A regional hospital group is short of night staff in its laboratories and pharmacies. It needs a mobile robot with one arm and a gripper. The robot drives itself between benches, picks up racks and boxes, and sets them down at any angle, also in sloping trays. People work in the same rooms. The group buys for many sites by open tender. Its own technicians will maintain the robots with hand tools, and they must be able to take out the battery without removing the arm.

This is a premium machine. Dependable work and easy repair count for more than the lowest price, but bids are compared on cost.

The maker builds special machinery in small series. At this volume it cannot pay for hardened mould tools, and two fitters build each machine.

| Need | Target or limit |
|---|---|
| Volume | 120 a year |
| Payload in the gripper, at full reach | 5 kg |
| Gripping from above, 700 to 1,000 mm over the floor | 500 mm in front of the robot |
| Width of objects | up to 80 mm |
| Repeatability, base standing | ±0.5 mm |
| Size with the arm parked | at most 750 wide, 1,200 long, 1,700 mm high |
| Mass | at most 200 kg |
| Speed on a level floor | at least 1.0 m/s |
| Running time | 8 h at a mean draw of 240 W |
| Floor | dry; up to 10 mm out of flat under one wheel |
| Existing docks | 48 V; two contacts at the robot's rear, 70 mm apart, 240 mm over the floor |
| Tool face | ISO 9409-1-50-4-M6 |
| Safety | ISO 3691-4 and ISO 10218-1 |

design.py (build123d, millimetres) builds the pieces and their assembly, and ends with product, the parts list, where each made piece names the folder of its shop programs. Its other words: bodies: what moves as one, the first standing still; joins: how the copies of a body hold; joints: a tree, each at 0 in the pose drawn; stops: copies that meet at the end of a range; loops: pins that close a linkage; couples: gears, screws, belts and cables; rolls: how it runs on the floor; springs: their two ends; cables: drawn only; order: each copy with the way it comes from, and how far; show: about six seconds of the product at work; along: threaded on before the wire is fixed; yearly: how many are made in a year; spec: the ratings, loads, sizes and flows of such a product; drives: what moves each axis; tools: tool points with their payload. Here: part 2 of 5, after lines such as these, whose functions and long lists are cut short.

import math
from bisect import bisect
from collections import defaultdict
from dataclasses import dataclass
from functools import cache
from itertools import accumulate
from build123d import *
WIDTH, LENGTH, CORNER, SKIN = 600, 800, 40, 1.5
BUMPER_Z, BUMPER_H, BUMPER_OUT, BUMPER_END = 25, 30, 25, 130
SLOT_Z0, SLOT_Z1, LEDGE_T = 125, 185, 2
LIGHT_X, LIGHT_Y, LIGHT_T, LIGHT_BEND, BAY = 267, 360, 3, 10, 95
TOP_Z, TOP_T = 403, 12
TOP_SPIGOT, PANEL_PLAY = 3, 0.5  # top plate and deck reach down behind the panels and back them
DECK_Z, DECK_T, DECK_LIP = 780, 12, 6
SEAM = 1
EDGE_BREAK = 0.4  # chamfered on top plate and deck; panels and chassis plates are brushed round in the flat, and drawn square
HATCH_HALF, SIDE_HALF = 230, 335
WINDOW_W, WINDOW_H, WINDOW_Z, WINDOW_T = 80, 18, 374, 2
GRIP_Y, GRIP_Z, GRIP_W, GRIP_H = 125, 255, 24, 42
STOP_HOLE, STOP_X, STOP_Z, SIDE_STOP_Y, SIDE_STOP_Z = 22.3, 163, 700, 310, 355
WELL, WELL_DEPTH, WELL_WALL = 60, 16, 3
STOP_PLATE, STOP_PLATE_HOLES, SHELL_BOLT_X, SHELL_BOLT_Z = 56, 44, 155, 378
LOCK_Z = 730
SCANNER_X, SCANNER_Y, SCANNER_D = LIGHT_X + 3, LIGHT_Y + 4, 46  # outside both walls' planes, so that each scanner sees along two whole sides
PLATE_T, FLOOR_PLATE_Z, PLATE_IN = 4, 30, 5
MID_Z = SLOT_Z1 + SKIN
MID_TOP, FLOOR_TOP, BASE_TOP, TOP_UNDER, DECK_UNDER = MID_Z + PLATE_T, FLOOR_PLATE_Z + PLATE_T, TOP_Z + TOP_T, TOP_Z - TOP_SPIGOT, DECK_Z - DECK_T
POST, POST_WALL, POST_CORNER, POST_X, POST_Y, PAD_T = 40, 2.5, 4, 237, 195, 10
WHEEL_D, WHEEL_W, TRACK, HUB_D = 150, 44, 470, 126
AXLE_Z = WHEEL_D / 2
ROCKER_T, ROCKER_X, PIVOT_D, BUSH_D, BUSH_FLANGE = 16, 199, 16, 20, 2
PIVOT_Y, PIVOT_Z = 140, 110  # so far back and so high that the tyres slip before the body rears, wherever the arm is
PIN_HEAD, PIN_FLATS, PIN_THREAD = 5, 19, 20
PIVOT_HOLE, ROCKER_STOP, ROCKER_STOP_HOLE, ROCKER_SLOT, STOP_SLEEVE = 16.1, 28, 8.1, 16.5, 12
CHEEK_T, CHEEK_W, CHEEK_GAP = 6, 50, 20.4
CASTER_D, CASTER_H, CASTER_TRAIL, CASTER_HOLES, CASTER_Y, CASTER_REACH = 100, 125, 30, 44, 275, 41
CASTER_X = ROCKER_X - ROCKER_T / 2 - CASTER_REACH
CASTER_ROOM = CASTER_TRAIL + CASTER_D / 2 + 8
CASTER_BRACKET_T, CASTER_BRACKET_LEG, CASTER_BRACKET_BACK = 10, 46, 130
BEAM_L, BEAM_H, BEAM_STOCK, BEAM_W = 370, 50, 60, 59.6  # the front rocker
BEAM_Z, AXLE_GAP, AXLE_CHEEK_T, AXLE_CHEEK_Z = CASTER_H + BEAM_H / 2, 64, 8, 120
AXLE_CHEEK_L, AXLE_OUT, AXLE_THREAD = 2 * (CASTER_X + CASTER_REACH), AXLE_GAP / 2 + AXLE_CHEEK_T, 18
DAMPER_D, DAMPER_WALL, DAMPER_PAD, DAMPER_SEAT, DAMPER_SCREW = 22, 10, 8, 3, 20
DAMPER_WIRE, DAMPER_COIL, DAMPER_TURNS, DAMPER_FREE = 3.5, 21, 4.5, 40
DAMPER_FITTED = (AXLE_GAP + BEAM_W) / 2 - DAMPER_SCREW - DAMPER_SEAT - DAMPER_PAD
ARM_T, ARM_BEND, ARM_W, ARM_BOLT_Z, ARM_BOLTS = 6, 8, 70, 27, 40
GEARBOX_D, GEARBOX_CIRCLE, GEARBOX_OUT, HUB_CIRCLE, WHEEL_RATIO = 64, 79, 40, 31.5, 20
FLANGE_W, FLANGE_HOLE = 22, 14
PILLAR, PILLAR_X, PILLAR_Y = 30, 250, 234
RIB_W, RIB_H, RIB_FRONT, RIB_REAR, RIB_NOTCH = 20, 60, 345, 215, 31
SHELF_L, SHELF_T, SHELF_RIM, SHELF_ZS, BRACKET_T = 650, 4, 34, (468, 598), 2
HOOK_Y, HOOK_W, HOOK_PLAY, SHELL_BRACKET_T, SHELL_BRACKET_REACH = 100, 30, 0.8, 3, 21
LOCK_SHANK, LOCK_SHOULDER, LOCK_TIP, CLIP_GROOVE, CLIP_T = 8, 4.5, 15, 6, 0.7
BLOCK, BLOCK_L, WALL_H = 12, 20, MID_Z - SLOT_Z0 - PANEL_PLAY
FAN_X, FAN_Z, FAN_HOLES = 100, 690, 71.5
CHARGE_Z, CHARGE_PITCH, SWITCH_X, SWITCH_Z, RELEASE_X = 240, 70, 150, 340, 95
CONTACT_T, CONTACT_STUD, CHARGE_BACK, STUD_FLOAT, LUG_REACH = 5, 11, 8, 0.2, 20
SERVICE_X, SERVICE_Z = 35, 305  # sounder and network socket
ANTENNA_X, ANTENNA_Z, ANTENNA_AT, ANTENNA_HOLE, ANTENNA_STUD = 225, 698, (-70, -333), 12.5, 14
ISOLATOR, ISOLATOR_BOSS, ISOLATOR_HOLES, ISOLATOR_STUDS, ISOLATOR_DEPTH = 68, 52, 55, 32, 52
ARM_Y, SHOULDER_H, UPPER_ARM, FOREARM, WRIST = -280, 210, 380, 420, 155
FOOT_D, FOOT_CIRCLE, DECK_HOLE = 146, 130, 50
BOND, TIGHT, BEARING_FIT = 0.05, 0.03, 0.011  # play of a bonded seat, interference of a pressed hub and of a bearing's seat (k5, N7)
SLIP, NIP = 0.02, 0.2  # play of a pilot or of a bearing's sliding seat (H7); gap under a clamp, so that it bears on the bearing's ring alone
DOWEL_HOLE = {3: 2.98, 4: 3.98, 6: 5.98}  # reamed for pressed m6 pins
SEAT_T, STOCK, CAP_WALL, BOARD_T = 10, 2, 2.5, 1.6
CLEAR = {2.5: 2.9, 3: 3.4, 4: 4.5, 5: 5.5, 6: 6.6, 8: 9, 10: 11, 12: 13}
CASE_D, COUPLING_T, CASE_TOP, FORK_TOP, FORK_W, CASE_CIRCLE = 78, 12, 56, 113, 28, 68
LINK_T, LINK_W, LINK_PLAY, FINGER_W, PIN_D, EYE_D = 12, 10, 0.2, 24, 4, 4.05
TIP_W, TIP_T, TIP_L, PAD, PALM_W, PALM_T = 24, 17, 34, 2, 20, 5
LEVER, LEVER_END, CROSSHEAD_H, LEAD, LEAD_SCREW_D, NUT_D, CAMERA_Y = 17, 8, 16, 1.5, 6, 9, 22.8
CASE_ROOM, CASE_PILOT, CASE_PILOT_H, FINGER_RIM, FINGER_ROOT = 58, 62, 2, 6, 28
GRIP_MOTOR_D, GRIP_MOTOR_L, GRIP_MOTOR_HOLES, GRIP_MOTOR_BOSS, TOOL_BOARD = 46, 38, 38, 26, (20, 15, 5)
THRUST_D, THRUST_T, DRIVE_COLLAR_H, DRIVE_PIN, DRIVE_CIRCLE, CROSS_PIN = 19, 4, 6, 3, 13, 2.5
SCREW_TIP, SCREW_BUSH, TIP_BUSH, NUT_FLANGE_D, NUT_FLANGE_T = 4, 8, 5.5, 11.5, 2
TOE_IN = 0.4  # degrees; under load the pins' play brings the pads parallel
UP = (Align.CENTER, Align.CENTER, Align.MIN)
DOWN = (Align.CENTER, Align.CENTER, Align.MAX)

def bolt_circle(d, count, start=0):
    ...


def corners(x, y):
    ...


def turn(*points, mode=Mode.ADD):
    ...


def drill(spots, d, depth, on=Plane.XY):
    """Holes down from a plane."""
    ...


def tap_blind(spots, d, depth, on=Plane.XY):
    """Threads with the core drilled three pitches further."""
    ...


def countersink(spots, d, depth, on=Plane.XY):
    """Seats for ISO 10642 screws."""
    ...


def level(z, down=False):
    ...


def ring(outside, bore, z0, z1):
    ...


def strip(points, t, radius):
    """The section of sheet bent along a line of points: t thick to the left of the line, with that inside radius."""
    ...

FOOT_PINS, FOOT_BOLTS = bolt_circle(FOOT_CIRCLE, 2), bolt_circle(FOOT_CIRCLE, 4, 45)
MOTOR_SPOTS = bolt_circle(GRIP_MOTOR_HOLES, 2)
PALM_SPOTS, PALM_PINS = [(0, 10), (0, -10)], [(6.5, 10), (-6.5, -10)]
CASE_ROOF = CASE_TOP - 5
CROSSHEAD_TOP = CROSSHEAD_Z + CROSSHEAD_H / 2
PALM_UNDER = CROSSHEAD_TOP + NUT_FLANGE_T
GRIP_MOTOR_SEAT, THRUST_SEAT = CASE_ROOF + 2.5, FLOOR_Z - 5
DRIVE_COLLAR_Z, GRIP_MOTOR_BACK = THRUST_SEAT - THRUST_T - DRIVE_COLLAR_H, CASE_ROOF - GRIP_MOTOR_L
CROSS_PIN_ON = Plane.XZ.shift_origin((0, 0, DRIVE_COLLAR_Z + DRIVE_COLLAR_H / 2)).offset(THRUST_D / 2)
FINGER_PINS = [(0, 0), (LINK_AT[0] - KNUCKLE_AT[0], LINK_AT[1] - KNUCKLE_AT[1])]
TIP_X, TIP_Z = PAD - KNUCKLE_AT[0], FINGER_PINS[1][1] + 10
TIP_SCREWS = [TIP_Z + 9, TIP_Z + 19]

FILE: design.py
@cache
def make_finger():
    """A fork for both links, with a post for the tip. Its origin is the knuckle's pin."""
    x, z = FINGER_PINS[1]
    with BuildPart() as p:
        with BuildSketch() as s:
            Polygon((-FINGER_RIM, -FINGER_RIM), (FINGER_RIM, -FINGER_RIM), (FINGER_RIM, FINGER_RIM), (TIP_X + TIP_T + 7, z + 8), (TIP_X + TIP_T + 7, TIP_Z + 25), (TIP_X + TIP_T, TIP_Z + 25), (TIP_X + TIP_T, TIP_Z), (x - 7, TIP_Z), (x - 7, z - 4), align=None)
            fillet([v for v in s.vertices() if v.Y < z], 4)
            fillet(s.vertices().sort_by_distance((TIP_X + TIP_T, TIP_Z, 0))[0], 3.1)
            fillet(s.vertices().sort_by_distance((TIP_X + TIP_T + 7, z + 8, 0))[0], 6)
        extrude(amount=FINGER_W / 2, both=True)
        with Locations((0, FINGER_ROOT, 0)):
            Box(60, 60, LINK_T + 2 * LINK_PLAY, align=(Align.CENTER, Align.MAX, Align.CENTER), mode=Mode.SUBTRACT)
        drill(FINGER_PINS, DOWEL_HOLE[PIN_D], FINGER_W, level(FINGER_W / 2))
        drill([(y, 0) for y in TIP_SCREWS], CLEAR[3], 7, Plane.YZ.offset(TIP_X + TIP_T + 7))
    return p.part


@cache
def make_finger_tip():
    heel = TIP_X + TIP_L * math.tan(math.radians(TOE_IN))
    with BuildPart() as p:
        with BuildSketch():
            Polygon((heel, TIP_Z), (TIP_X + TIP_T - 3, TIP_Z), (TIP_X + TIP_T, TIP_Z + 3), (TIP_X + TIP_T, TIP_Z + 26), (TIP_X + 8, TIP_Z + TIP_L), (TIP_X, TIP_Z + TIP_L), align=None)
        extrude(amount=TIP_W / 2, both=True)
        tap_blind([(y, 0) for y in TIP_SCREWS], 3, 8, Plane.YZ.offset(TIP_X + TIP_T))
    return p.part


@cache
def make_finger_pad():
    with BuildPart() as p:
        with BuildSketch():
            RectangleRounded(TIP_W - 2, TIP_L - 2, 2)
        extrude(amount=PAD)
    return p.part


@cache
def make_crosshead():
    with BuildPart() as p:
        with BuildSketch():
            Rectangle(32, CROSSHEAD_H)
            with Locations((18, 0), (-18, 0)):
                RectangleRounded(20, LEVER_END + 0.06, 2.2, mode=Mode.SUBTRACT)
        extrude(amount=LINK_T / 2, both=True)
        drill([(0, 0)], NUT_D, CROSSHEAD_H, Plane.XZ.offset(CROSSHEAD_H / 2))
    return p.part


@cache
def make_palm():
    """Bridges the fork, on a round and a diamond pin; ends the crosshead's stroke, and holds the bush of the lead screw's tip."""
    with BuildPart() as p:
        with BuildSketch(level(FORK_TOP)):
            RectangleRounded(PALM_W, FORK_W, 2)
        extrude(amount=PALM_T)
        with BuildSketch(level(PALM_UNDER)):
            RectangleRounded(PALM_W - 2, LINK_T, 2)
        extrude(amount=FORK_TOP - PALM_UNDER)
        drill([(0, 0)], TIP_BUSH, 9, level(PALM_UNDER, down=True))
        drill(PALM_PINS, 3, PALM_T, level(FORK_TOP + PALM_T))
        countersink(PALM_SPOTS, 3, PALM_T, level(FORK_TOP + PALM_T))
    return p.part


@cache
def make_gripper_motor():
    """A flat outrunner with a planetary stage inside its stator, and its driver in the back."""
    boss, bore = GRIP_MOTOR_BOSS - SLIP, THRUST_D + 0.1
    with BuildPart() as p:
        turn((0, GRIP_MOTOR_BACK), (GRIP_MOTOR_D, GRIP_MOTOR_BACK, 1), (GRIP_MOTOR_D, CASE_ROOF, 0.5), (boss, CASE_ROOF), (boss, CASE_ROOF + 1.5, 0.3), (bore, CASE_ROOF + 1.5), (bore, CASE_ROOF - 8), (0, CASE_ROOF - 8))
        drill(MOTOR_SPOTS, 3, 6, level(CASE_ROOF))
    return p.part


@cache
def make_gripper_output():
    """The motor's flange with its two driving pins."""
    face = CASE_ROOF + 2
    with BuildPart() as p:
        turn((0, CASE_ROOF - 7.9), (THRUST_D, CASE_ROOF - 7.9), (THRUST_D, face, 0.3), (0, face))
        with Locations(level(face)), Locations(*bolt_circle(DRIVE_CIRCLE, 2)):
            Cylinder(DRIVE_PIN / 2, 4, align=UP)
    return p.part


@cache
def make_drive_collar():
    """Pinned to the lead screw. It floats on the motor's pins, and takes the pull of the grip to the thrust bearing."""
    top, bore = DRIVE_COLLAR_Z + DRIVE_COLLAR_H, LEAD_SCREW_D + SLIP
    with BuildPart() as p:
        turn((bore, DRIVE_COLLAR_Z), (THRUST_D, DRIVE_COLLAR_Z, 0.3), (THRUST_D, top, 0.3), (bore, top))
        drill(bolt_circle(DRIVE_CIRCLE, 2), DRIVE_PIN + 0.2, DRIVE_COLLAR_H, level(top))
        drill([(0, 0)], CROSS_PIN, THRUST_D, CROSS_PIN_ON)
    return p.part


@cache
def make_thrust_race(turning):
    """The washer that turns with the collar, or the needle cage with the washer that stands."""
    under = THRUST_SEAT - THRUST_T
    return ring(THRUST_D, LEAD_SCREW_D + 0.04, under, under + 1) if turning else ring(THRUST_D, LEAD_SCREW_D + 0.1, under + 1.04, THRUST_SEAT)


@cache
def make_lead_screw():
    """Runs in a bush on each side of its thread."""
    with BuildPart() as p:
        turn((0, DRIVE_COLLAR_Z), (LEAD_SCREW_D, DRIVE_COLLAR_Z, 0.3), (LEAD_SCREW_D, PALM_UNDER - 0.4), (SCREW_TIP - SLIP, PALM_UNDER - 0.4), (SCREW_TIP - SLIP, PALM_UNDER + 7, 0.4), (0, PALM_UNDER + 7))
        drill([(0, 0)], CROSS_PIN, THRUST_D, CROSS_PIN_ON)
    return p.part


@cache
def make_tool_board():
    with BuildPart() as p:
        Box(*TOOL_BOARD, align=DOWN)
        fillet(p.edges().filter_by(Axis.Z), 2)
    return p.part


@cache
def make_lead_nut():
    """Its flange pulls the crosshead as the jaws close, and stops on the palm when they are open"""
    seat, bore, end = NUT_D + TIGHT, LEAD_SCREW_D + 0.1, CROSSHEAD_TOP - CROSSHEAD_H + 0.5
    with BuildPart() as p:
        turn((bore, end), (seat, end, 0.3), (seat, CROSSHEAD_TOP), (NUT_FLANGE_D, CROSSHEAD_TOP), (NUT_FLANGE_D, PALM_UNDER, 0.3), (bore, PALM_UNDER))
    return p.part


@cache
def make_wrist_camera():
    with BuildPart() as p:
        turn((0, CASE_ROOF + 1), (11.9, CASE_ROOF + 1, 0.3), (11.9, CASE_TOP), (13, CASE_TOP), (13, CASE_TOP + 18, 0.5), (8, CASE_TOP + 18), (6, CASE_TOP + 17), (0, CASE_TOP + 17))
    return p.part


# ================================================================ fasteners
def hex_socket(across_flats, z, depth):
    with BuildSketch(level(z)) as s:
        RegularPolygon(across_flats / 2, 6, major_radius=False)
    return Solid.extrude(s.sketch.face(), (0, 0, -depth))


@cache
def make_screw(d, length, kind="cap"):
    """ISO 4762 cap, ISO 7380 button or ISO 10642 countersunk."""
    head = {2.5: 4.5, 3: 5.5, 4: 7, 5: 8.5, 6: 10, 8: 13, 10: 16}[d]
    top, outline = {"cap": (d, [(head, 0), (head, d, 0.08 * d)]), "button": (0.55 * d, [(1.9 * d, 0), (1.9 * d, 0.09 * d), (1.6 * d, 0.3 * d), (0.85 * d, 0.55 * d)]), "sunk": (0, [(2.24 * d, 0)])}[kind]
    with BuildPart() as p:
        turn((0, -length), (d, -length, 0.1 * d), (d, -0.62 * d * (kind == "sunk")), *outline, (0, top))
        add(hex_socket((0.8 if kind == "cap" else 0.62) * d, top, 0.4 * d), mode=Mode.SUBTRACT)
    return p.part


@cache
def make_set_screw(d, length):
    with BuildPart() as p:
        turn((0, -length), (d, -length, 0.12 * d), (d, 0), (0, 0))
        add(hex_socket(0.5 * d, 0, 0.5 * d), mode=Mode.SUBTRACT)
    return p.part


@cache
def make_retaining_clip():
    """DIN 6799, open toward +X."""
    with BuildPart() as p:
        add(ring(2 * CLIP_GROOVE, CLIP_GROOVE, 0, CLIP_T))
        Box(2 * CLIP_GROOVE, 0.87 * CLIP_GROOVE, CLIP_T, align=(Align.MIN, Align.CENTER, Align.MIN), mode=Mode.SUBTRACT)
    return p.part


@cache
def make_nut(d, across_flats, height, collar=0):
    with BuildPart() as p:
        with BuildSketch():
            RegularPolygon(across_flats / 2, 6, major_radius=False)
            Circle(d / 2, mode=Mode.SUBTRACT)
        extrude(amount=height)
        if collar:
            turn((d, height), (0.94 * across_flats, height), (0.8 * across_flats, height + collar), (d, height + collar))
    return p.part


@cache
def make_washer():
    return ring(24, 13, 0, 2.5)


@cache
def make_pin(d, length):
    with BuildPart() as p:
        turn((0, 0), (d, 0, 0.1 * d), (d, length, 0.1 * d), (0, length))
    return p.part


@cache
def make_diamond_pin(d, shank, head, land):
    """Clocks a piece that a spigot or a round pin centres. Its shank, under z = 0, is pressed in with X toward that centre:
    the head is relieved that way, and so takes up the scatter of the distance"""
    with BuildPart() as p:
        turn((0, 0), (d - SLIP, 0), (d - SLIP, head, 0.1 * d), (0, head))
        with BuildSketch():
            Polygon((land / 2, d / 2), (-land / 2, d / 2), (-d / 3, 0), (-land / 2, -d / 2), (land / 2, -d / 2), (d / 3, 0), align=None)
        extrude(amount=head, mode=Mode.INTERSECT)
        turn((0, -shank), (d, -shank, 0.1 * d), (d, 0), (0, 0))
    return p.part


@cache
def make_standoff(length, stud=8):
    with BuildPart() as p:
        with BuildSketch():
            RegularPolygon(2.5, 6, major_radius=False)
        extrude(amount=length)
        Cylinder(1.5, stud, align=DOWN)
        drill([(0, 0)], 3, 7, level(length))
    return p.part


# ================================================================ bought units that are screwed to a plate
@dataclass(frozen=True)
class Unit:
    name: str
    bought: str
    size: tuple
    spots: tuple
    z: float
    thread: int
    grams: int
    finish: str

    holes = property(lambda u: corners(u.size[0] / 2 + 1.5 * u.thread, u.size[1] / 2 - 12) if u.size[1] > 70 else [(s * (u.size[0] / 2 + 1.5 * u.thread), 0) for s in (1, -1)])
    screws = property(lambda u: [(x + a, y + b) for x, y in u.spots for a, b in u.holes])


LOW_SHELF, HIGH_SHELF = (z + SHELF_T for z in SHELF_ZS)
UNIT_FOOT = 4
UNITS = {u.name: u for u in (
    Unit("Battery", "LiFePO4 battery 48 V 60 Ah, 15 cells, with BMS protection, thermistor, coulomb counter and CAN port", (470, 275, 165), ((0, 27.5),), MID_TOP, 4, 30000, "#27406b paint"),
    Unit("Wheel driver", "dual servo driver 48 V 2 x 15 A with quick-stop input, safe torque off, encoder outputs, brake outputs and a release input", (150, 90, 35), ((100, -287),), MID_TOP, 4, 700, "dark grey paint"),
    Unit("Inertial unit", "inertial measurement unit 12 V 1 W", (40, 40, 16), ((-150, -143),), MID_TOP, 4, 60, "#c46a1c paint"),
    Unit("Brake resistor", "braking resistor 4.7 ohm 200 W in aluminium case, with thermal switch", (110, 40, 22), ((-110, -275),), MID_TOP, 4, 300, "aluminium"),
    Unit("Contactor", "DC contactor 48 V 80 A with mirror contact, coil 24 V 4 W", (50, 44, 58), ((-170, 250), (-170, 320)), MID_TOP, 4, 320, "black plastic"),
    Unit("Precharge resistor", "precharge resistor 47 ohm 50 W in aluminium case", (44, 22, 18), ((-99, 285),), MID_TOP, 4, 40, "aluminium"),
    Unit("Main fuse", "fuse holder with fuse 58 V 50 A", (64, 28, 26), ((170, 240),), MID_TOP, 4, 90, "black plastic"),
    Unit("Charge diode", "ideal diode module 60 V 30 A", (56, 28, 18), ((115, 347),), MID_TOP, 4, 60, "aluminium"),
    Unit("Charge fuse", "fuse holder with fuse 58 V 20 A", (64, 28, 26), ((150, 292),), MID_TOP, 4, 90, "black plastic"),
    Unit("Arm fuse", "two-pole terminal with slow fuse 58 V 15 A", (64, 28, 26), ((150, -143),), MID_TOP, 4, 90, "black plastic"),
    Unit("Converter 24 V", "DC-DC converter 48 V to 24 V 200 W", (160, 98, 38), ((-110, 150),), LOW_SHELF, 4, 750, "aluminium"),
    Unit("Converter 12 V", "DC-DC converter 48 V to 12 V and 5 V 100 W", (130, 98, 34), ((110, 150),), LOW_SHELF, 4, 550, "aluminium"),
    Unit("Safety controller", "safety controller, two channels, with speed monitor for two encoders, off-delayed 2 A outputs and Ethernet ports for two scanners, 24 V 8 W", (120, 100, 70), ((-110, -130),), LOW_SHELF, 4, 500, "#e3c21b plastic"),
    Unit("Signal driver", "CAN output module for four RGB strips and a sounder, 24 V 3 A", (90, 60, 28), ((110, -120),), LOW_SHELF, 4, 150, "dark grey paint"),
    Unit("Robot controller", "industrial computer with three CAN ports, digital inputs and 12 V outlets, 12 V 45 W", (240, 170, 66), ((0, 0),), HIGH_SHELF, 4, 2900, "dark grey paint"),
    Unit("Radio", "wireless gateway with Ethernet switch and two antenna sockets, 12 V 6 W", (110, 66, 32), ((130, -170),), HIGH_SHELF, 4, 350, "#3a5f8f paint"),
    Unit("Arm socket", "connector block with a keyed, latching 8-way socket, 60 V 17 A", (56, 28, 26), ((-60, -200),), HIGH_SHELF, 4, 50, "black plastic"),
)}


@cache
def make_unit(name):
    """A case on a foot plate, with a terminal strip along the top."""
    u = UNITS[name]
    length, width, height = u.size
    with BuildPart() as p:
        Box(length, width, height - 6, align=UP)
        fillet(p.edges().filter_by(Axis.Z), 3)
        Box(length + 6 * u.thread, width - 8, UNIT_FOOT, align=UP)
        Box(length - 10, 14, height, align=UP)
        drill(u.holes, CLEAR[u.thread], UNIT_FOOT, level(UNIT_FOOT))
    return p.part


# ================================================================ chassis
EDGE_X, EDGE_Y = WIDTH / 2 - FLANGE_HOLE, LENGTH / 2 - FLANGE_HOLE


def both_ends(spots):
    return [*spots, *((-x, -y) for x, y in spots)]


SHELL_SCREWS = [(-180, -EDGE_Y), (0, -EDGE_Y), (180, -EDGE_Y), (EDGE_X, -290), (-EDGE_X, -290)]
HATCH_SCREWS = [(-170, 0), (170, 0)]
SKIRT_SCREWS = [(-120, -EDGE_Y), (120, -EDGE_Y), *((s * EDGE_X, y) for s in (1, -1) for y in (-320, -130))]
CABINET_SCREWS = [(-180, -EDGE_Y), (0, -EDGE_Y), (180, -EDGE_Y)]
UNDER_SCREWS = both_ends(SHELL_SCREWS + [(EDGE_X, y) for y, _ in HATCH_SCREWS])
POSTS, PILLARS = corners(POST_X, POST_Y), corners(PILLAR_X, PILLAR_Y)
SCANNERS = both_ends([(-SCANNER_X, -SCANNER_Y)])
SCANNER_EARS = [(42, 0), (0, 42)]
FLOOR_CAMERA, FLOOR_CAMERA_SCREWS = (0, -135), [(18, -135), (-18, -135)]
BRACKET_Y, BRACKET_SCREWS = -368, [(25, -348), (-25, -348)]
POWER_BOARD, POWER_BOARD_AT, POWER_BOARD_HOLES = (150, 90), (10, 285), [*corners(69, 39), (40, 39), (-16, -39)]
POWER_SOCKETS = {"battery +": (60, 20), "battery -": (60, -20), "contactors": (-60, 22), "drives +": (-60, 0), "drives -": (-60, -22),
                 "charge -": (-CHARGE_PITCH / 2 - POWER_BOARD_AT[0], 35), "resistor": (-35, -35), "24 V": (0, -35), "12 V": (25, -35)}
MOTOR_WAY, LED_WAY, STRIP_WAY, STRIP_LEAD_Z, LED_IN = (70, -150), (222, -280), (60, -343), BUMPER_Z + 14, LIGHT_T + 3.5
WAY_D = 18
MID_WAYS = [MOTOR_WAY, (-MOTOR_WAY[0], MOTOR_WAY[1]), FLOOR_CAMERA, *both_ends([LED_WAY, STRIP_WAY])]
LOCK_SCREWS = [(WIDTH / 2 - 32, y) for y in (14, -14)]
MAGNETS, MAGNET_SEAT = corners(EDGE_X, 220), 12.1
PANEL_STOPS = corners(WIDTH / 2 - FLANGE_W - 3.3, 260)
LIGHT_BLOCKS = [(BAY - LIGHT_X + 7, LIGHT_T + BLOCK / 2 - LIGHT_Y), (LIGHT_X - 23, LIGHT_T + BLOCK / 2 - LIGHT_Y), (LIGHT_X - LIGHT_T - BLOCK / 2, LIGHT_Y - BAY - 10)]
BAY_AT = Pos(BAY / 2 - LIGHT_X + 1.5, BAY / 2 - LIGHT_Y + 1.5) * Rot(0, 0, -45)
BAY_BLOCKS = [(s * 38, BLOCK / 2) for s in (1, -1)]


def plate_outline(inset):
    return RectangleRounded(WIDTH - 2 * inset, LENGTH - 2 * inset, CORNER - inset)


@cache
def make_floor_plate():
    with BuildPart() as p:
        with BuildSketch():
            plate_outline(PLATE_IN)
            with Locations(*both_ends([(ROCKER_X - 2, 0)])):
                RectangleRounded(138, WHEEL_D + 6, 8, mode=Mode.SUBTRACT)  # the tyre drops out here
            with Locations(*both_ends([(ROCKER_X / 2, 0)])):
                RectangleRounded(ROCKER_X - 36, 48, 8, mode=Mode.SUBTRACT)  # and the motor dips in here as its rocker swings
            with Locations(*corners(CASTER_X, CASTER_Y)):
                Circle(CASTER_ROOM, mode=Mode.SUBTRACT)
        extrude(amount=PLATE_T)
        top = level(PLATE_T)
        drill([FLOOR_CAMERA], 24, PLATE_T, top)
        drill(FLOOR_CAMERA_SCREWS, CLEAR[4], PLATE_T, top)
        drill(UNDER_SCREWS, 10, PLATE_T, top)  # for the driver
        drill(both_ends(SKIRT_SCREWS), 4, PLATE_T, top)
    return p.part


@cache
def make_mid_plate():
    notch = SCANNER_D / 2 + 1
    with BuildPart() as p:
        with BuildSketch():
            plate_outline(PLATE_IN)
            with Locations(*POSTS):
                RectangleRounded(POST + 0.4, POST + 0.4, POST_CORNER, mode=Mode.SUBTRACT)
            RectangleRounded(300, 150, 20, mode=Mode.SUBTRACT)
            with Locations(*both_ends([(-SCANNER_X - notch, -SCANNER_Y - notch)])):
                RectangleRounded(4 * notch, 4 * notch, notch, mode=Mode.SUBTRACT)
        extrude(amount=PLATE_T)
        top = level(PLATE_T)
        drill([ANTENNA_AT], ANTENNA_HOLE, PLATE_T, top)
        drill(MID_WAYS, WAY_D, PLATE_T, top)
        drill(both_ends(LIGHT_BLOCKS + [tuple((BAY_AT * Pos(*spot)).position)[:2] for spot in BAY_BLOCKS]), CLEAR[4], PLATE_T, top)
        drill(UNDER_SCREWS + BRACKET_SCREWS + both_ends([(x - SCANNER_X, y - SCANNER_Y) for x, y in SCANNER_EARS]), 4, PLATE_T, top)
        drill([(x + POWER_BOARD_AT[0], y + POWER_BOARD_AT[1]) for x, y in POWER_BOARD_HOLES], 3, PLATE_T, top)
        for u in UNITS.values():
            if u.z == MID_TOP:
                drill(u.screws, u.thread, PLATE_T, top)
    return p.part


POST_L, CROSS_TUBE_L = TOP_UNDER - PAD_T - FLOOR_TOP, 2 * POST_X - POST


@cache
def make_tube(length):
    with BuildPart() as p:
        with BuildSketch():
            RectangleRounded(POST, POST, POST_CORNER)
            RectangleRounded(POST - 2 * POST_WALL, POST - 2 * POST_WALL, POST_CORNER - POST_WALL, mode=Mode.SUBTRACT)
        extrude(amount=length)
        drill([(0, length / 2 + 40)], 6, 2 * POST_WALL, Plane.XZ.offset(POST / 2))  # vent
    return p.part


@cache
def make_post_pad():
    with BuildPart() as p:
        with BuildSketch():
            RectangleRounded(POST + 12, POST + 12, 5)
            Circle(5, mode=Mode.SUBTRACT)
        extrude(amount=PAD_T)
    return p.part


@cache
def make_cheek():
    """One of a pair between floor plate and mid plate, with the rocker's pivot at its origin."""
    with BuildPart() as p:
        with BuildSketch():
            with Locations((0, FLOOR_TOP - PIVOT_Z)):
                Rectangle(CHEEK_W, MID_Z - FLOOR_TOP, align=(Align.CENTER, Align.MIN))
        extrude(amount=CHEEK_T)
        drill([(0, 0)], PIVOT_HOLE, CHEEK_T, level(CHEEK_T))
        drill([(0, ROCKER_STOP)], ROCKER_STOP_HOLE, CHEEK_T, level(CHEEK_T))
    return p.part


@cache
def make_caster_bracket():
    """Between floor plate and mid plate; carries one end of the front rocker's cheeks, and is cut away for the swing of the caster, whose axis is at x = 0."""
    leg, nose = CASTER_BRACKET_BACK - CASTER_BRACKET_LEG, -AXLE_OUT - 5
    with BuildPart() as p:
        with BuildSketch() as s:
            Polygon((leg, FLOOR_TOP), (CASTER_BRACKET_BACK, FLOOR_TOP), (CASTER_BRACKET_BACK, MID_Z), (nose, MID_Z), (nose, AXLE_CHEEK_Z), (leg, AXLE_CHEEK_Z), align=None)
            fillet(s.vertices().sort_by_distance((leg, AXLE_CHEEK_Z, 0))[0], 20)
        extrude(amount=CASTER_BRACKET_T / 2, both=True)
    return p.part


DAMPERS = [(CASTER_X, 0), (-CASTER_X, 0)]


@cache
def make_axle_cheek(front):
    """Spans the caster brackets under the mid plate, with the front rocker's pivot at its origin. The dampers' screws pass the front one; their pads rub on the rear one, which is left bare there."""
    with BuildPart() as p:
        with BuildSketch():
            with Locations((0, AXLE_CHEEK_Z - BEAM_Z)):
                Rectangle(AXLE_CHEEK_L, MID_Z - AXLE_CHEEK_Z, align=(Align.CENTER, Align.MIN))
        extrude(amount=AXLE_CHEEK_T)
        drill([(0, 0)], PIVOT_HOLE, AXLE_CHEEK_T, level(AXLE_CHEEK_T))
        if front:
            drill(DAMPERS, 14, AXLE_CHEEK_T, level(AXLE_CHEEK_T))
    return p.part


# ================================================================ running gear
ARM_BOLT_Y = CASTER_H + ARM_BOLT_Z - PIVOT_Z
GEARBOX_SPOTS, HUB_SPOTS = bolt_circle(GEARBOX_CIRCLE, 4, 45), bolt_circle(HUB_CIRCLE, 6)
CASTER_SPOTS = corners(CASTER_HOLES / 2, CASTER_HOLES / 2)


@cache
def make_front_rocker():
    """A beam with a caster under each end. y is up, and z runs along its pivot to the front."""
    front = level(BEAM_W / 2)
    with BuildPart() as p:
        Box(BEAM_L, BEAM_H, BEAM_W)
        drill([(0, 0)], BUSH_D, BEAM_W, front)
        drill(DAMPERS, DAMPER_D, BEAM_W - DAMPER_WALL, level(-BEAM_W / 2, down=True))
        drill(DAMPERS, 10, DAMPER_WALL, front)
        tap_blind([(x + a, b) for x, _ in DAMPERS for a, b in CASTER_SPOTS], 6, 15, Plane.XZ.offset(BEAM_H / 2))
    return p.part


@cache
def make_axle_bolt():
    """ISO 7379; washer and nut seat on its shoulder."""
    d, head, tip = PIVOT_D - 0.03, AXLE_OUT + 11, -AXLE_OUT - AXLE_THREAD
    with BuildPart() as p:
        turn((0, head), (24, head, 1), (24, AXLE_OUT), (d, AXLE_OUT), (d, -AXLE_OUT, 0.3), (12, -AXLE_OUT), (12, tip, 1.2), (0, tip))
        add(hex_socket(8, head, 6), mode=Mode.SUBTRACT)
    return p.part


@cache
def make_damper_pad():
    with BuildPart() as p:
        turn((0, 0), (DAMPER_D - 0.15, 0, 0.5), (DAMPER_D - 0.15, DAMPER_PAD, 0.5), (0, DAMPER_PAD))
    return p.part

@cache
def make_damper_spring():
    return ring(DAMPER_COIL, DAMPER_COIL - 2 * DAMPER_WIRE, 0, DAMPER_FITTED)


@cache
def make_damper_seat():
    """Between the spring and its set screw, which is driven in flush, with thread locker, once the rocker is pinned."""
    with BuildPart() as p:
        Cylinder(DAMPER_COIL / 2 + 0.25, DAMPER_SEAT, align=UP)
    return p.part


@cache
def make_side_rocker():
    """Pivot at the origin, the wheel's gearbox ahead of it and a caster behind."""
    tail, low, high, top = CASTER_Y - PIVOT_Y, ARM_BOLT_Y - 24, ARM_BOLT_Y + 14, level(ROCKER_T / 2)
    x, y = -PIVOT_Y, AXLE_Z - PIVOT_Z
    with BuildPart() as p:
        with BuildSketch() as s:
            Polygon((x - 45, y - 45), (x + 40, y - 45), (-20, -24), (25, -24), (85, low), (tail + 32, low), (tail + 32, high), (0, high), (x + 40, y + 45), (x - 45, y + 45), align=None)
            fillet(s.vertices(), 12)
        extrude(amount=ROCKER_T / 2, both=True)
        drill([(0, 0)], BUSH_D, ROCKER_T, top)
        drill([(0, ROCKER_STOP)], ROCKER_SLOT, ROCKER_T, top)
        drill([(tail + s * ARM_BOLTS / 2, ARM_BOLT_Y) for s in (1, -1)], 8, ROCKER_T, top)
        with Locations((x, y, ROCKER_T / 2)):
            drill([(0, 0)], GEARBOX_D, ROCKER_T)
            drill(GEARBOX_SPOTS, CLEAR[4], ROCKER_T)
    return p.part


@cache
def make_caster_arm():
    """An angle with the caster's axis at its origin and the side rocker at +x."""
    with BuildPart() as p:
        extrude(Plane.XZ.offset(-ARM_W / 2) * strip([(-31, 0), (CASTER_REACH, 0), (CASTER_REACH, ARM_BOLT_Z + 13)], ARM_T, ARM_BEND), ARM_W, dir=(0, -1, 0))
        drill(CASTER_SPOTS, 6, ARM_T, level(ARM_T))
        drill([(s * ARM_BOLTS / 2, ARM_BOLT_Z) for s in (1, -1)], CLEAR[8], ARM_T, Plane.YZ.offset(CASTER_REACH))
    return p.part


FORK_OUT = CHEEK_GAP / 2 + CHEEK_T
PIN_SHOULDER = -FORK_OUT  # washer and nut, tightened to 25 Nm, seat on the pin's shoulder and leave the cheeks unsqueezed
PIN_OUTLINE = [(0, FORK_OUT + PIN_HEAD), (23, FORK_OUT + PIN_HEAD), (24, FORK_OUT + PIN_HEAD - 0.5), (24, FORK_OUT), (PIVOT_D - 0.03, FORK_OUT), (PIVOT_D - 0.03, PIN_SHOULDER + 0.3), (PIVOT_D - 0.63, PIN_SHOULDER),
               (12, PIN_SHOULDER), (12, PIN_SHOULDER - PIN_THREAD + 1.3), (9.4, PIN_SHOULDER - PIN_THREAD), (0, PIN_SHOULDER - PIN_THREAD)]


@cache
def make_pivot_pin():
    with BuildPart() as p:
        turn(*PIN_OUTLINE)
        turn((9.5, PIN_SHOULDER), (12, PIN_SHOULDER), (12, PIN_SHOULDER - 3.75), (9.5, PIN_SHOULDER - 2.5), mode=Mode.SUBTRACT)
        with Locations((0, PIN_FLATS / 2 + 5, FORK_OUT), (0, -PIN_FLATS / 2 - 5, FORK_OUT)):
            Box(30, 10, PIN_HEAD, align=UP, mode=Mode.SUBTRACT)
    return p.part


@cache
def make_pivot_bush():
    with BuildPart() as p:
        turn((PIVOT_D + 0.02, BUSH_FLANGE), (27, BUSH_FLANGE), (27, 0), (BUSH_D + 0.045, 0), (BUSH_D + 0.045, -7.5, 0.4), (PIVOT_D + 0.02, -7.5))
    return p.part


@cache
def make_stop_sleeve():
    """Ends a rocker's swing, and holds the cheeks apart when its bolt is tightened."""
    return ring(STOP_SLEEVE, STOP_SLEEVE - 3.6, -CHEEK_GAP / 2, CHEEK_GAP / 2)


# Along the axle: z = 0 is the rocker's inner face
HUB_Z0 = TRACK / 2 - WHEEL_W / 2 - ROCKER_X + ROCKER_T / 2
OUTPUT_Z, GEARBOX_BACK, MOTOR_BACK = HUB_Z0 + 2, -54, -166
COLLAR_D, COLLAR_SCREW = 36, Plane((11.5, 5, GEARBOX_BACK + 10), x_dir=(1, 0, 0), z_dir=(0, 1, 0))


@cache
def make_wheel_hub():
    with BuildPart() as p:
        turn((GEARBOX_OUT + 0.03, 0, 0.5), (HUB_D + 6, 0, 0.5), (HUB_D + 6, 2), (HUB_D, 2), (HUB_D, WHEEL_W, 1), (HUB_D - 12, WHEEL_W, 1), (HUB_D - 12, 11, 2), (18, 11), (18, 2), (GEARBOX_OUT + 0.03, 2))
        drill(HUB_SPOTS, CLEAR[5], 11, level(11))
    return p.part


@cache
def make_tyre():
    with BuildPart() as p:
        turn((HUB_D + BOND, 2), (WHEEL_D, 2, 3), (WHEEL_D, WHEEL_W, 3), (HUB_D + BOND, WHEEL_W))
    return p.part


@cache
def make_gearbox_case():
    with BuildPart() as p:
        turn((GEARBOX_OUT + 0.1, ROCKER_T + 2), (GEARBOX_D - 0.03, ROCKER_T + 2, 0.6), (GEARBOX_D - 0.03, 0), (86, 0), (86, -7), (GEARBOX_D, -7), (GEARBOX_D, GEARBOX_BACK + 10), (22.1, GEARBOX_BACK + 10), (22.1, -20), (GEARBOX_OUT + 0.1, -20))
        with Locations((0, 0, GEARBOX_BACK)):
            Box(60, 60, 10, align=UP)
        drill([(0, 0)], COLLAR_D + 1, 15.5, level(GEARBOX_BACK, down=True))
        drill([(0, 0)], 8, 30, COLLAR_SCREW.offset(30))
        drill([(0, 0)], 50, 3, level(GEARBOX_BACK, down=True))
        drill(GEARBOX_SPOTS, 4, 7)
        drill(bolt_circle(70, 4, 45), 4, 10, level(GEARBOX_BACK + 10))
    return p.part


@cache
def make_gearbox_output():
    with BuildPart() as p:
        turn((0, OUTPUT_Z), (GEARBOX_OUT, OUTPUT_Z, 0.4), (GEARBOX_OUT, -19.9), (0, -19.9))
        drill(HUB_SPOTS, 5, 9, level(OUTPUT_Z))
    return p.part


@cache
def make_gearbox_input():
    with BuildPart() as p:
        turn((0, -20.2), (22, -20.2), (22, GEARBOX_BACK + 15), (COLLAR_D, GEARBOX_BACK + 15), (COLLAR_D, GEARBOX_BACK + 5), (14, GEARBOX_BACK + 5), (14, GEARBOX_BACK + 28), (0, GEARBOX_BACK + 28))
        with Locations((COLLAR_D / 2, 0, GEARBOX_BACK + 5)):
            Box(COLLAR_D, 1, 23, align=UP, mode=Mode.SUBTRACT)  # the slit of its clamping collar
        drill([(0, 0)], 7.5, 15, COLLAR_SCREW.offset(15))
        drill([(0, 0)], CLEAR[4], 5, COLLAR_SCREW)
        drill([(0, 0)], 4, 20, COLLAR_SCREW)
    return p.part


@cache
def make_wheel_motor():
    with BuildPart() as p:
        with BuildSketch(level(MOTOR_BACK)) as s:
            Rectangle(60, 60)
            chamfer(s.vertices(), 17)
        extrude(amount=GEARBOX_BACK - MOTOR_BACK)
        with Locations((0, 0, GEARBOX_BACK)):
            Box(60, 60, 7, align=DOWN)
            Cylinder(24.98, 2.5, align=UP)
        drill([(0, 0)], 14.06, 60, level(GEARBOX_BACK + 3))
        drill(bolt_circle(70, 4, 45), CLEAR[4], 7, level(GEARBOX_BACK))
    return p.part


@cache
def make_wheel_motor_shaft():
    with BuildPart() as p:
        turn((0, GEARBOX_BACK + 27), (14, GEARBOX_BACK + 27, 0.5), (14, GEARBOX_BACK - 56.9), (0, GEARBOX_BACK - 56.9))
    return p.part


@cache
def make_caster_plate():
    with BuildPart() as p:
        with BuildSketch():
            RectangleRounded(60, 60, 6)
        extrude(amount=-3)
        turn((0, -3), (46, -3), (46, -11), (12, -11), (12, -18), (0, -18))
        drill(CASTER_SPOTS, CLEAR[6], 3)
    return p.part


CASTER_AXLE = Plane.YZ.shift_origin((0, CASTER_TRAIL, CASTER_D / 2 - CASTER_H))


@cache
def make_caster_fork():
    axle = CASTER_D / 2 - CASTER_H
    with BuildPart() as p:
        with BuildSketch(Plane.YZ) as s:
            Polygon((-18, -11.1), (CASTER_TRAIL - 9, axle - 9), (CASTER_TRAIL + 9, axle - 9), (CASTER_TRAIL + 9, axle + 12), (18, -11.1), align=None)
        extrude(amount=15.5, both=True)
        with Locations((0, 0, -20)):
            Box(25.4, 120, 90, align=DOWN, mode=Mode.SUBTRACT)
        with Locations(CASTER_AXLE):
            Cylinder(4, 31)
        drill([(0, 0)], 12.06, 7.1, level(-11))
    return p.part


@cache
def make_caster_wheel():
    with BuildPart() as p:
        turn((8.06, 12.5), (20, 12.5), (24, 9), (CASTER_D - 24, 9), (CASTER_D - 20, 11.5), (CASTER_D, 11.5, 2), (CASTER_D, -11.5, 2), (CASTER_D - 20, -11.5), (CASTER_D - 24, -9), (24, -9), (20, -12.5), (8.06, -12.5))
    return p.part


# ================================================================ panels
SHELL_TOP, CABINET_TOP = TOP_Z - 0.5, DECK_Z - DECK_LIP - 0.5
FRONT = Plane.XZ.offset(LENGTH / 2)
RIGHT = Plane.YZ.offset(WIDTH / 2)


def foot_flange(at, length):
    """A flange folded inward at the foot of a wall, between two reliefs"""
    rise = 2 * SKIN + 1.5
    with Locations(at):
        Box(length + 4, 4 * SKIN, rise, align=UP, mode=Mode.SUBTRACT)
    extrude(at * Plane.YZ.offset(-length / 2).location * strip([(0, rise), (0, 0), (FLANGE_W, 0)], SKIN, SKIN), length, dir=Plane(at).x_dir)


def wrap(end, z0, z1, screws, side_flange=None):
    """A panel round the front corners, whose sides end that far ahead of the middle."""
    x, y = WIDTH / 2, LENGTH / 2
    extrude(level(z0) * strip([(-x, -end), (-x, -y), (x, -y), (x, -end)], SKIN, CORNER - SKIN), z1 - z0, dir=(0, 0, 1))
    foot_flange(Pos(0, -y, z0), 440)
    for s in (1, -1) if side_flange else ():
        foot_flange(Pos(s * x, side_flange[0], z0) * Rot(0, 0, 90 * s), side_flange[1])
    drill(screws, CLEAR[4], SKIN, level(z0 + SKIN))


def slots(spots, length, width, on, depth=SKIN):
    with BuildSketch(on) as s:
        with Locations(*spots):
            SlotOverall(length, width)
    return [Solid.extrude(f, -on.z_dir * depth) for f in s.sketch.faces()]


@cache
def make_skirt():
    with BuildPart() as p:
        wrap(SEAM / 2, FLOOR_PLATE_Z - SKIN, SLOT_Z0 - LEDGE_T, SKIRT_SCREWS, (-222, 230))
        drill([(STRIP_WAY[0], STRIP_LEAD_Z)], 6, SKIN, FRONT)  # the switch strip's lead
    return p.part


@cache
def make_ledge():
    x, y = LIGHT_X - LIGHT_T - 2, LIGHT_Y - LIGHT_T - 2
    with BuildPart() as p:
        with BuildSketch() as s:
            plate_outline(0)
            Polygon((-x, 0), (-x, BAY - y), (BAY - x, -y), (x - 12, -y), (x, 12 - y), (x, 0), align=None, mode=Mode.SUBTRACT)
            with Locations((0, -SEAM / 2)):
                Rectangle(WIDTH, LENGTH, align=(Align.CENTER, Align.MIN), mode=Mode.SUBTRACT)
        extrude(amount=LEDGE_T)
    return p.part


def bumper_line(out):
    x, y = WIDTH / 2 + out, LENGTH / 2 + out
    return [(-x, -BUMPER_END), (-x, -y), (x, -y), (x, -BUMPER_END)]


STRIP_T, STRIP_H = 4, 14


@cache
def make_bumper():
    with BuildPart() as p:
        with BuildSketch() as s:
            add(strip(bumper_line(BUMPER_OUT), BUMPER_OUT, CORNER))
            fillet(s.vertices().filter_by(lambda v: abs(v.X) > WIDTH / 2 + 1 and v.Y > -BUMPER_END - 1), 18)
        extrude(amount=BUMPER_H, dir=(0, 0, 1))
        rim = [e for e in p.edges() if e.bounding_box().size.Z < 0.1 and (abs(e.center().X) > WIDTH / 2 + 2 or e.center().Y < -LENGTH / 2 - 2)]
        fillet(rim, 6)
        extrude(strip(bumper_line(STRIP_T), STRIP_T + 1, CORNER - 1), STRIP_H + 7, dir=(0, 0, 1), mode=Mode.SUBTRACT)  # for the switch strip
    return p.part


@cache
def make_switch_strip():
    with BuildPart() as p:
        extrude(strip(bumper_line(STRIP_T - 0.2), STRIP_T - 0.2, CORNER), STRIP_H, dir=(0, 0, 1))
    return p.part


@cache
def make_light_wall():
    with BuildPart() as p:
        extrude(strip([(BAY - LIGHT_X, -LIGHT_Y), (LIGHT_X, -LIGHT_Y), (LIGHT_X, LIGHT_Y - BAY)], LIGHT_T, LIGHT_BEND), WALL_H, dir=(0, 0, 1))
    return p.part


BAY_L = round(BAY * math.sqrt(2)) - 4


@cache
def make_bay_wall():
    with BuildPart() as p:
        with BuildSketch():
            RectangleRounded(BAY_L, WALL_H, 1)
        extrude(amount=LEDGE_T)
    return p.part


@cache
def make_wall_block():
    """Bonded behind a wall of the slot, which it hangs from the mid plate"""
    with BuildPart() as p:
        Box(BLOCK, BLOCK, BLOCK_L, align=DOWN)
        tap_blind([(0, 0)], 4, 10)
    return p.part


@cache
def make_led_strip(length):
    with BuildPart() as p:
        Box(length, 6, 3, align=DOWN)
    return p.part


def well_outline(grow):
    with BuildSketch() as s:
        RectangleRounded(WELL + 2 * grow, WELL + 2 * grow, 8 + grow)
    return s.sketch


@cache
def make_stop_well():
    """Sinks a stop button into the side of the base. Its rim lies on the shell and takes the blow."""
    with BuildPart() as p:
        extrude(well_outline(WELL_WALL + 3), 1.5)
        extrude(well_outline(WELL_WALL), -WELL_DEPTH - WELL_WALL)
        extrude(Pos(0, 0, 1.5) * well_outline(0), -WELL_DEPTH - 1.5, mode=Mode.SUBTRACT)
        drill([(0, 0)], STOP_HOLE, WELL_WALL, level(-WELL_DEPTH))
    return p.part


def base_shell():
    wrap(HATCH_HALF + SEAM, SLOT_Z1, SHELL_TOP, SHELL_SCREWS, (-290, 80))
    opening = RIGHT * Pos(-SIDE_STOP_Y, SIDE_STOP_Z) * well_outline(WELL_WALL + 0.3)
    extrude(opening, SKIN, dir=(-1, 0, 0), mode=Mode.SUBTRACT)


SHELL_BOLTS = [(s * SHELL_BOLT_X, SHELL_BOLT_Z) for s in (1, -1)]
SHELL_BRACKET_SCREWS = [(x, SKIN + SHELL_BRACKET_REACH - LENGTH / 2) for x, _ in SHELL_BOLTS]


@cache
def make_front_shell():
    with BuildPart() as p:
        base_shell()
        drill(SHELL_BOLTS, CLEAR[4], SKIN, FRONT)
        add(slots([(0, WINDOW_Z)], WINDOW_W, WINDOW_H, FRONT), mode=Mode.SUBTRACT)
    return p.part


@cache
def make_shell_bracket():
    """Holds the front shell's upper edge; its origin is on the top plate's underside, at the shell's inner face"""
    drop = TOP_UNDER - SHELL_BOLT_Z
    with BuildPart() as p:
        extrude(Plane.YZ.offset(-10) * strip([(SHELL_BRACKET_REACH + 9, 0), (0, 0), (0, -drop - 9)], SHELL_BRACKET_T, SHELL_BRACKET_T), 20, dir=(1, 0, 0))
        drill([(0, SHELL_BRACKET_REACH)], CLEAR[4], SHELL_BRACKET_T)
        drill([(0, -drop)], 4, SHELL_BRACKET_T, Plane.XZ)
    return p.part


CHARGE_SCREWS, ISOLATOR_SPOTS = [(72, 0), (-72, 0)], corners(ISOLATOR_HOLES / 2, ISOLATOR_HOLES / 2)


@cache
def make_rear_shell():
    """With the main switch, the reset button, the release switch, the sounder, the network socket and the charging contacts"""
    with BuildPart() as p:
        base_shell()
        add(slots([(0, CHARGE_Z)], 128.6, 36.6, FRONT), mode=Mode.SUBTRACT)
        drill([(x, CHARGE_Z) for x, _ in CHARGE_SCREWS], CLEAR[4], SKIN, FRONT)
        drill([(SWITCH_X, SWITCH_Z), (RELEASE_X, SWITCH_Z), (SERVICE_X, SERVICE_Z), (-SERVICE_X, SERVICE_Z)], STOP_HOLE, SKIN, FRONT)
        drill([(-SWITCH_X, SWITCH_Z)], ISOLATOR_BOSS + 1, SKIN, FRONT)
        drill([(x - SWITCH_X, y + SWITCH_Z) for x, y in ISOLATOR_SPOTS], CLEAR[4], SKIN, FRONT)
    return p.part


def flat_panel(half, z0, z1):
    """A side panel, drawn with its outer face on y = 0."""
    with Locations((0, 0, z0)):
        Box(2 * half, SKIN, z1 - z0, align=(Align.CENTER, Align.MIN, Align.MIN))
    foot_flange(Pos(0, 0, z0), 2 * half - 50)


@cache
def make_hatch():
    with BuildPart() as p:
        flat_panel(HATCH_HALF, SLOT_Z1, SHELL_TOP)
        drill([(x, FLANGE_HOLE) for x, _ in HATCH_SCREWS], CLEAR[4], SKIN, level(SLOT_Z1 + SKIN))
        with BuildSketch(Plane.XZ):
            with Locations((GRIP_Y, GRIP_Z), (-GRIP_Y, GRIP_Z)):
                RectangleRounded(GRIP_W - 3.6, GRIP_H - 3.6, 3)
        extrude(amount=-SKIN, mode=Mode.SUBTRACT)
    return p.part


@cache
def make_hatch_hook():
    """With the hatch's flange it makes a fork on the mid plate's edge, where the unscrewed hatch stays"""
    with BuildPart() as p:
        extrude(Plane.YZ.offset(-HOOK_W / 2) * strip([(0, 20), (0, 0), (FLANGE_W, 0)], SKIN, SKIN), HOOK_W, dir=(1, 0, 0))
    return p.part


@cache
def make_hatch_grip():
    with BuildPart() as p:
        with BuildSketch():
            RectangleRounded(GRIP_W + 2, GRIP_H + 2, 5)
        extrude(amount=1.2)
        with BuildSketch():
            RectangleRounded(GRIP_W - 4, GRIP_H - 4, 3)
        extrude(amount=-14)
        with BuildSketch(level(1.2)):
            RectangleRounded(GRIP_W - 7, GRIP_H - 7, 1.5)
        extrude(amount=-13.7, mode=Mode.SUBTRACT)
    return p.part


@cache
def make_window():
    with BuildPart() as p:
        with BuildSketch():
            RectangleRounded(WINDOW_W + 16, WINDOW_H + 14, 4)
        extrude(amount=WINDOW_T)
    return p.part


STOP_PLATE_SPOTS = corners(STOP_PLATE_HOLES / 2, STOP_PLATE_HOLES / 2)


@cache
def make_cabinet_front():
    with BuildPart() as p:
        wrap(SIDE_HALF + SEAM, BASE_TOP, CABINET_TOP, CABINET_SCREWS)
        drill([(STOP_X, STOP_Z)], STOP_HOLE, SKIN, FRONT)
        drill([(STOP_X + x, STOP_Z + y) for x, y in STOP_PLATE_SPOTS], CLEAR[3], SKIN, FRONT)
    return p.part


FAN_SPOTS = corners(FAN_HOLES / 2, FAN_HOLES / 2)


@cache
def make_cabinet_rear():
    """With an antenna and the fans' outlets above, and the air inlets below"""
    with BuildPart() as p:
        wrap(SIDE_HALF + SEAM, BASE_TOP, CABINET_TOP, CABINET_SCREWS)
        drill([(-ANTENNA_X, ANTENNA_Z)], ANTENNA_HOLE, SKIN, FRONT)
        for x in (FAN_X, -FAN_X):
            add(slots([(x, z + 9 * k) for z in (FAN_Z, BASE_TOP + 95) for k in range(-3, 4)], 58, 5, FRONT), mode=Mode.SUBTRACT)
            drill([(x + a, FAN_Z + b) for a, b in FAN_SPOTS], CLEAR[4], SKIN, FRONT)
    return p.part


@cache
def make_side_panel():
    with BuildPart() as p:
        flat_panel(SIDE_HALF, BASE_TOP, CABINET_TOP)
        drill([(0, LOCK_Z)], LOCK_SHANK + 0.5, SKIN, Plane.XZ)
    return p.part


@cache
def make_stop_plate():
    with BuildPart() as p:
        with BuildSketch():
            RectangleRounded(STOP_PLATE, STOP_PLATE, 3)
            Circle(STOP_HOLE / 2, mode=Mode.SUBTRACT)
        extrude(amount=SKIN)
        drill(STOP_PLATE_SPOTS, CLEAR[3], SKIN, level(SKIN))
    return p.part


@cache
def square_top_plate():
    """The top plate before its edges are broken."""
    with BuildPart() as p:
        with BuildSketch():
            plate_outline(0)
        extrude(amount=TOP_T)
        with BuildSketch():
            plate_outline(SKIN + PANEL_PLAY)
        extrude(amount=-TOP_SPIGOT)
        top, through = level(TOP_T), TOP_T + TOP_SPIGOT
        with BuildSketch(top):  # windows and holes
            RectangleRounded(400, 280, 30)
            with Locations((0, 280), (0, -280)):
                RectangleRounded(340, 130, 30)
        extrude(amount=-through, mode=Mode.SUBTRACT)
        drill(POSTS, CLEAR[10], through, top)
        drill(PILLARS, CLEAR[8], through, top)
        drill(PANEL_STOPS, DOWEL_HOLE[6], through, top)
        tap_blind(both_ends(CABINET_SCREWS), 4, 10, top)
        tap_blind([(x, -y) for x, y in SHELL_BRACKET_SCREWS], 4, 9, level(-TOP_SPIGOT, down=True))
        drill(MAGNETS, MAGNET_SEAT, 3, top)
    return p.part


def rims(face):
    """The edges round a plate's face and round its windows."""
    return [e for loop in face.wires() if loop.length > 100 for e in loop.edges()]


@cache
def make_top_plate():
    with BuildPart() as p:
        add(square_top_plate())
        under, rebate, top = p.faces().filter_by(Plane.XY).sort_by(SortBy.AREA)[-3:].sort_by(Axis.Z)
        chamfer([*rims(under), *rebate.outer_wire().edges(), *rims(top)], EDGE_BREAK)
    return p.part


RIB_X = FOOT_BOLTS[0][0]
CROSS_RIB_HOLES, LONG_RIB_HOLES = (-200, -140, -80, 80, 140, 200), (-280, -195, -115, -35, 45, 125, 200)
CROSS_RIB_SCREWS = both_ends([(x, PILLAR_Y) for x in CROSS_RIB_HOLES])
LONG_RIB_SCREWS = [(s * RIB_X, y) for s in (1, -1) for y in LONG_RIB_HOLES]


@cache
def make_deck():
    with BuildPart() as p:
        with BuildSketch(level(DECK_T - DECK_LIP)):
            plate_outline(0)
        extrude(amount=DECK_LIP)
        chamfer(p.faces().sort_by(Axis.Z)[-1].edges(), 1)
        with BuildSketch():
            plate_outline(SKIN + PANEL_PLAY)
        extrude(amount=DECK_T - DECK_LIP)
        countersink(PILLARS, 8, DECK_T, level(DECK_T))
        with Locations((0, ARM_Y, DECK_T)):
            drill([(0, 0)], DECK_HOLE, DECK_T)
            drill(FOOT_BOLTS, CLEAR[8], DECK_T)
            drill(FOOT_PINS, 6, DECK_T)
        tap_blind(both_ends(LOCK_SCREWS), 4, 7.5, level(0, down=True))
        tap_blind([(x, -y) for x, y in CROSS_RIB_SCREWS + LONG_RIB_SCREWS], 5, 7, level(0, down=True))
        under, lip, _ = p.faces().filter_by(Plane.XY).sort_by(SortBy.AREA)[-3:].sort_by(Axis.Z)
        chamfer([*rims(under), *lip.outer_wire().edges()], EDGE_BREAK)
    return p.part


# ================================================================ inside the cabinet and the shell
PILLAR_L, SHELF_HALF, SHELF_SCREW_Z = DECK_UNDER - PILLAR - BASE_TOP, PILLAR_X - PILLAR / 2, 22
CROSS_RIB_L = 2 * PILLAR_X + PILLAR
SHELF_WAYS = [(0, ARM_Y), (0, -ARM_Y)]


@cache
def make_pillar():
    with BuildPart() as p:
        Box(PILLAR, PILLAR, PILLAR_L, align=UP)
        tap_blind([(0, 0)], 8, 20, level(PILLAR_L))
        tap_blind([(0, 0)], 8, 20, level(0, down=True))
        drill([(0, z + SHELF_SCREW_Z - BASE_TOP) for z in SHELF_ZS], 5, PILLAR, Plane.YZ.offset(PILLAR / 2))
    return p.part


@cache
def make_cross_rib():
    """Lies on two pillars, under the deck, with y up."""
    under = Plane.XZ.offset(PILLAR / 2)
    with BuildPart() as p:
        Box(PILLAR, PILLAR, CROSS_RIB_L)
        drill([(0, s * x) for x in (PILLAR_X, RIB_X) for s in (1, -1)], CLEAR[8], PILLAR, under)
        drill([(0, x) for x in CROSS_RIB_HOLES], CLEAR[5], PILLAR, under)
    return p.part


@cache
def make_long_rib():
    """Takes the moment of the arm's foot to both cross ribs. y is up, and z runs to the front."""
    under = Plane.XZ.offset(RIB_H / 2)
    with BuildPart() as p:
        with Locations((0, 0, -RIB_REAR)):
            Box(RIB_W, RIB_H, RIB_FRONT + RIB_REAR, align=UP)
        with Locations((0, RIB_H / 2, PILLAR_Y)):
            Box(RIB_W, 2 * PILLAR, RIB_NOTCH, mode=Mode.SUBTRACT)
        drill([(0, -ARM_Y + s * RIB_X) for s in (1, -1)], CLEAR[8], RIB_H, under)
        drill([(0, -y) for y in LONG_RIB_HOLES], CLEAR[5], RIB_H, under)
    return p.part


@cache
def make_shelf():
    half = SHELF_L / 2
    with BuildPart() as p:
        extrude(Plane.XZ.offset(-half) * strip([(-SHELF_HALF, SHELF_RIM), (-SHELF_HALF, 0), (SHELF_HALF, 0), (SHELF_HALF, SHELF_RIM)], SHELF_T, SHELF_T + 1), 2 * half, dir=(0, -1, 0))
        drill([(s * PILLAR_Y, SHELF_SCREW_Z) for s in (1, -1)], CLEAR[5], 2 * SHELF_HALF, Plane.YZ.offset(SHELF_HALF))
        add(slots(SHELF_WAYS, 240, 44, level(SHELF_T), SHELF_T), mode=Mode.SUBTRACT)
        drill(both_ends([(x, ARM_Y + 30) for x in range(-90, 91, 30)]), 5, SHELF_T, level(SHELF_T))  # for cable ties
        drill([spot for u in UNITS.values() if u.z > BASE_TOP for spot in u.screws], 4, SHELF_T, level(SHELF_T))
    return p.part


@cache
def make_lock_bracket():
    """Hangs under the deck; its origin is on the deck's underside, at the shoulder of the panel's lock."""
    drop, reach = DECK_UNDER - LOCK_Z, WIDTH / 2 - LOCK_SHOULDER - LOCK_SCREWS[0][0]
    with BuildPart() as p:
        extrude(Plane.XZ.offset(-24) * strip([(0, -drop - 14), (0, 0), (-reach - 10, 0)], ARM_T, ARM_BEND), 48, dir=(0, -1, 0))
        drill([(-reach, y) for _, y in LOCK_SCREWS], CLEAR[4], ARM_T)
        drill([(0, -drop)], 6, ARM_T, Plane.YZ)
    return p.part


CAMERA_SCREWS = [(s * 22.5, WINDOW_Z - MID_TOP) for s in (1, -1)]


@cache
def make_camera_bracket():
    with BuildPart() as p:
        extrude(Plane.YZ.offset(-38) * strip([(BRACKET_Y, WINDOW_Z - MID_TOP + 12), (BRACKET_Y, 0), (BRACKET_Y + 30, 0)], BRACKET_T, BRACKET_T), 76, dir=(1, 0, 0))
        drill(BRACKET_SCREWS, CLEAR[4], BRACKET_T, level(BRACKET_T))
        drill(CAMERA_SCREWS, CLEAR[3], BRACKET_T, Plane.XZ.offset(-BRACKET_Y))
    return p.part


CONTACT_SPOTS = [(CHARGE_PITCH / 2, 0), (-CHARGE_PITCH / 2, 0)]
STUD_L, WASHER_T, LUG_T, LUG_BARREL = 1 + CHARGE_BACK + STUD_FLOAT, 1.2, 1, 5.6


@cache
def make_charge_block():
    """Its origin is on the shell's inner face."""
    with BuildPart() as p:
        with BuildSketch():
            RectangleRounded(160, 46, 6)
        extrude(amount=-4)
        with BuildSketch():
            SlotOverall(128, 36)
        extrude(amount=4)
        with BuildSketch(level(4)):
            with Locations(*CONTACT_SPOTS):
                RectangleRounded(36.6, 20.6, 3)
        extrude(amount=-3, mode=Mode.SUBTRACT)
        with Locations(*CONTACT_SPOTS):
            Cylinder(10, CHARGE_BACK, align=DOWN)
        drill(CONTACT_SPOTS, CONTACT_STUD + 0.8, CHARGE_BACK + 4, level(4))
        drill(CHARGE_SCREWS, CLEAR[4], 4)
    return p.part


@cache
def make_charge_contact():
    """Pad and stud are one. The stud stands proud of the block, so that the lead's screw clamps copper on copper and no plastic."""
    with BuildPart() as p:
        with BuildSketch():
            RectangleRounded(36, 20, 3)
        extrude(amount=CONTACT_T)
        Cylinder(CONTACT_STUD / 2, STUD_L, align=DOWN)
        tap_blind([(0, 0)], 5, 9.8, level(-STUD_L, down=True))
    return p.part


@cache
def make_cable_lug():
    with BuildPart() as p:
        with BuildSketch():
            with Locations((0, 3)):
                SlotCenterToCenter(6, 10, rotation=90)
            Circle(2.65, mode=Mode.SUBTRACT)
        extrude(amount=LUG_T)
        with BuildSketch(Plane.XZ.offset(-LUG_REACH)):
            with Locations((0, LUG_BARREL / 2 + 0.2)):
                Circle(LUG_BARREL / 2)
        extrude(amount=LUG_REACH - 9)
    return p.part


@cache
def make_power_board():
    with BuildPart() as p:
        with BuildSketch():
            Rectangle(*POWER_BOARD)
            with Locations(*POWER_BOARD_HOLES):
                Circle(1.6, mode=Mode.SUBTRACT)
        extrude(amount=BOARD_T)
    return p.part


@cache
def make_scanner():
    """Hangs head down in a notch of the mid plate; the corner that looks outward is round."""
    with BuildPart() as p:
        with BuildSketch() as s:
            with Locations((4, 4)):
                Rectangle(60, 60)
            outward, *others = s.vertices().sort_by_distance((-60, -60, 0))
            fillet(others, 5)
            fillet(s.vertices().sort_by_distance(outward)[0], 26)
        extrude(amount=42)
        with BuildSketch():
            for x, y in SCANNER_EARS:
                with Locations((x * 0.75, y * 0.75)):
                    SlotOverall(36, 16, rotation=90 * bool(y))
        extrude(amount=UNIT_FOOT)
        turn((0, 0), (SCANNER_D, 0), (SCANNER_D, -14), (SCANNER_D - 4, SLOT_Z0 + 14 - MID_TOP, 3), (0, SLOT_Z0 + 14 - MID_TOP))
        drill(SCANNER_EARS, CLEAR[4], UNIT_FOOT, level(UNIT_FOOT))
    return p.part
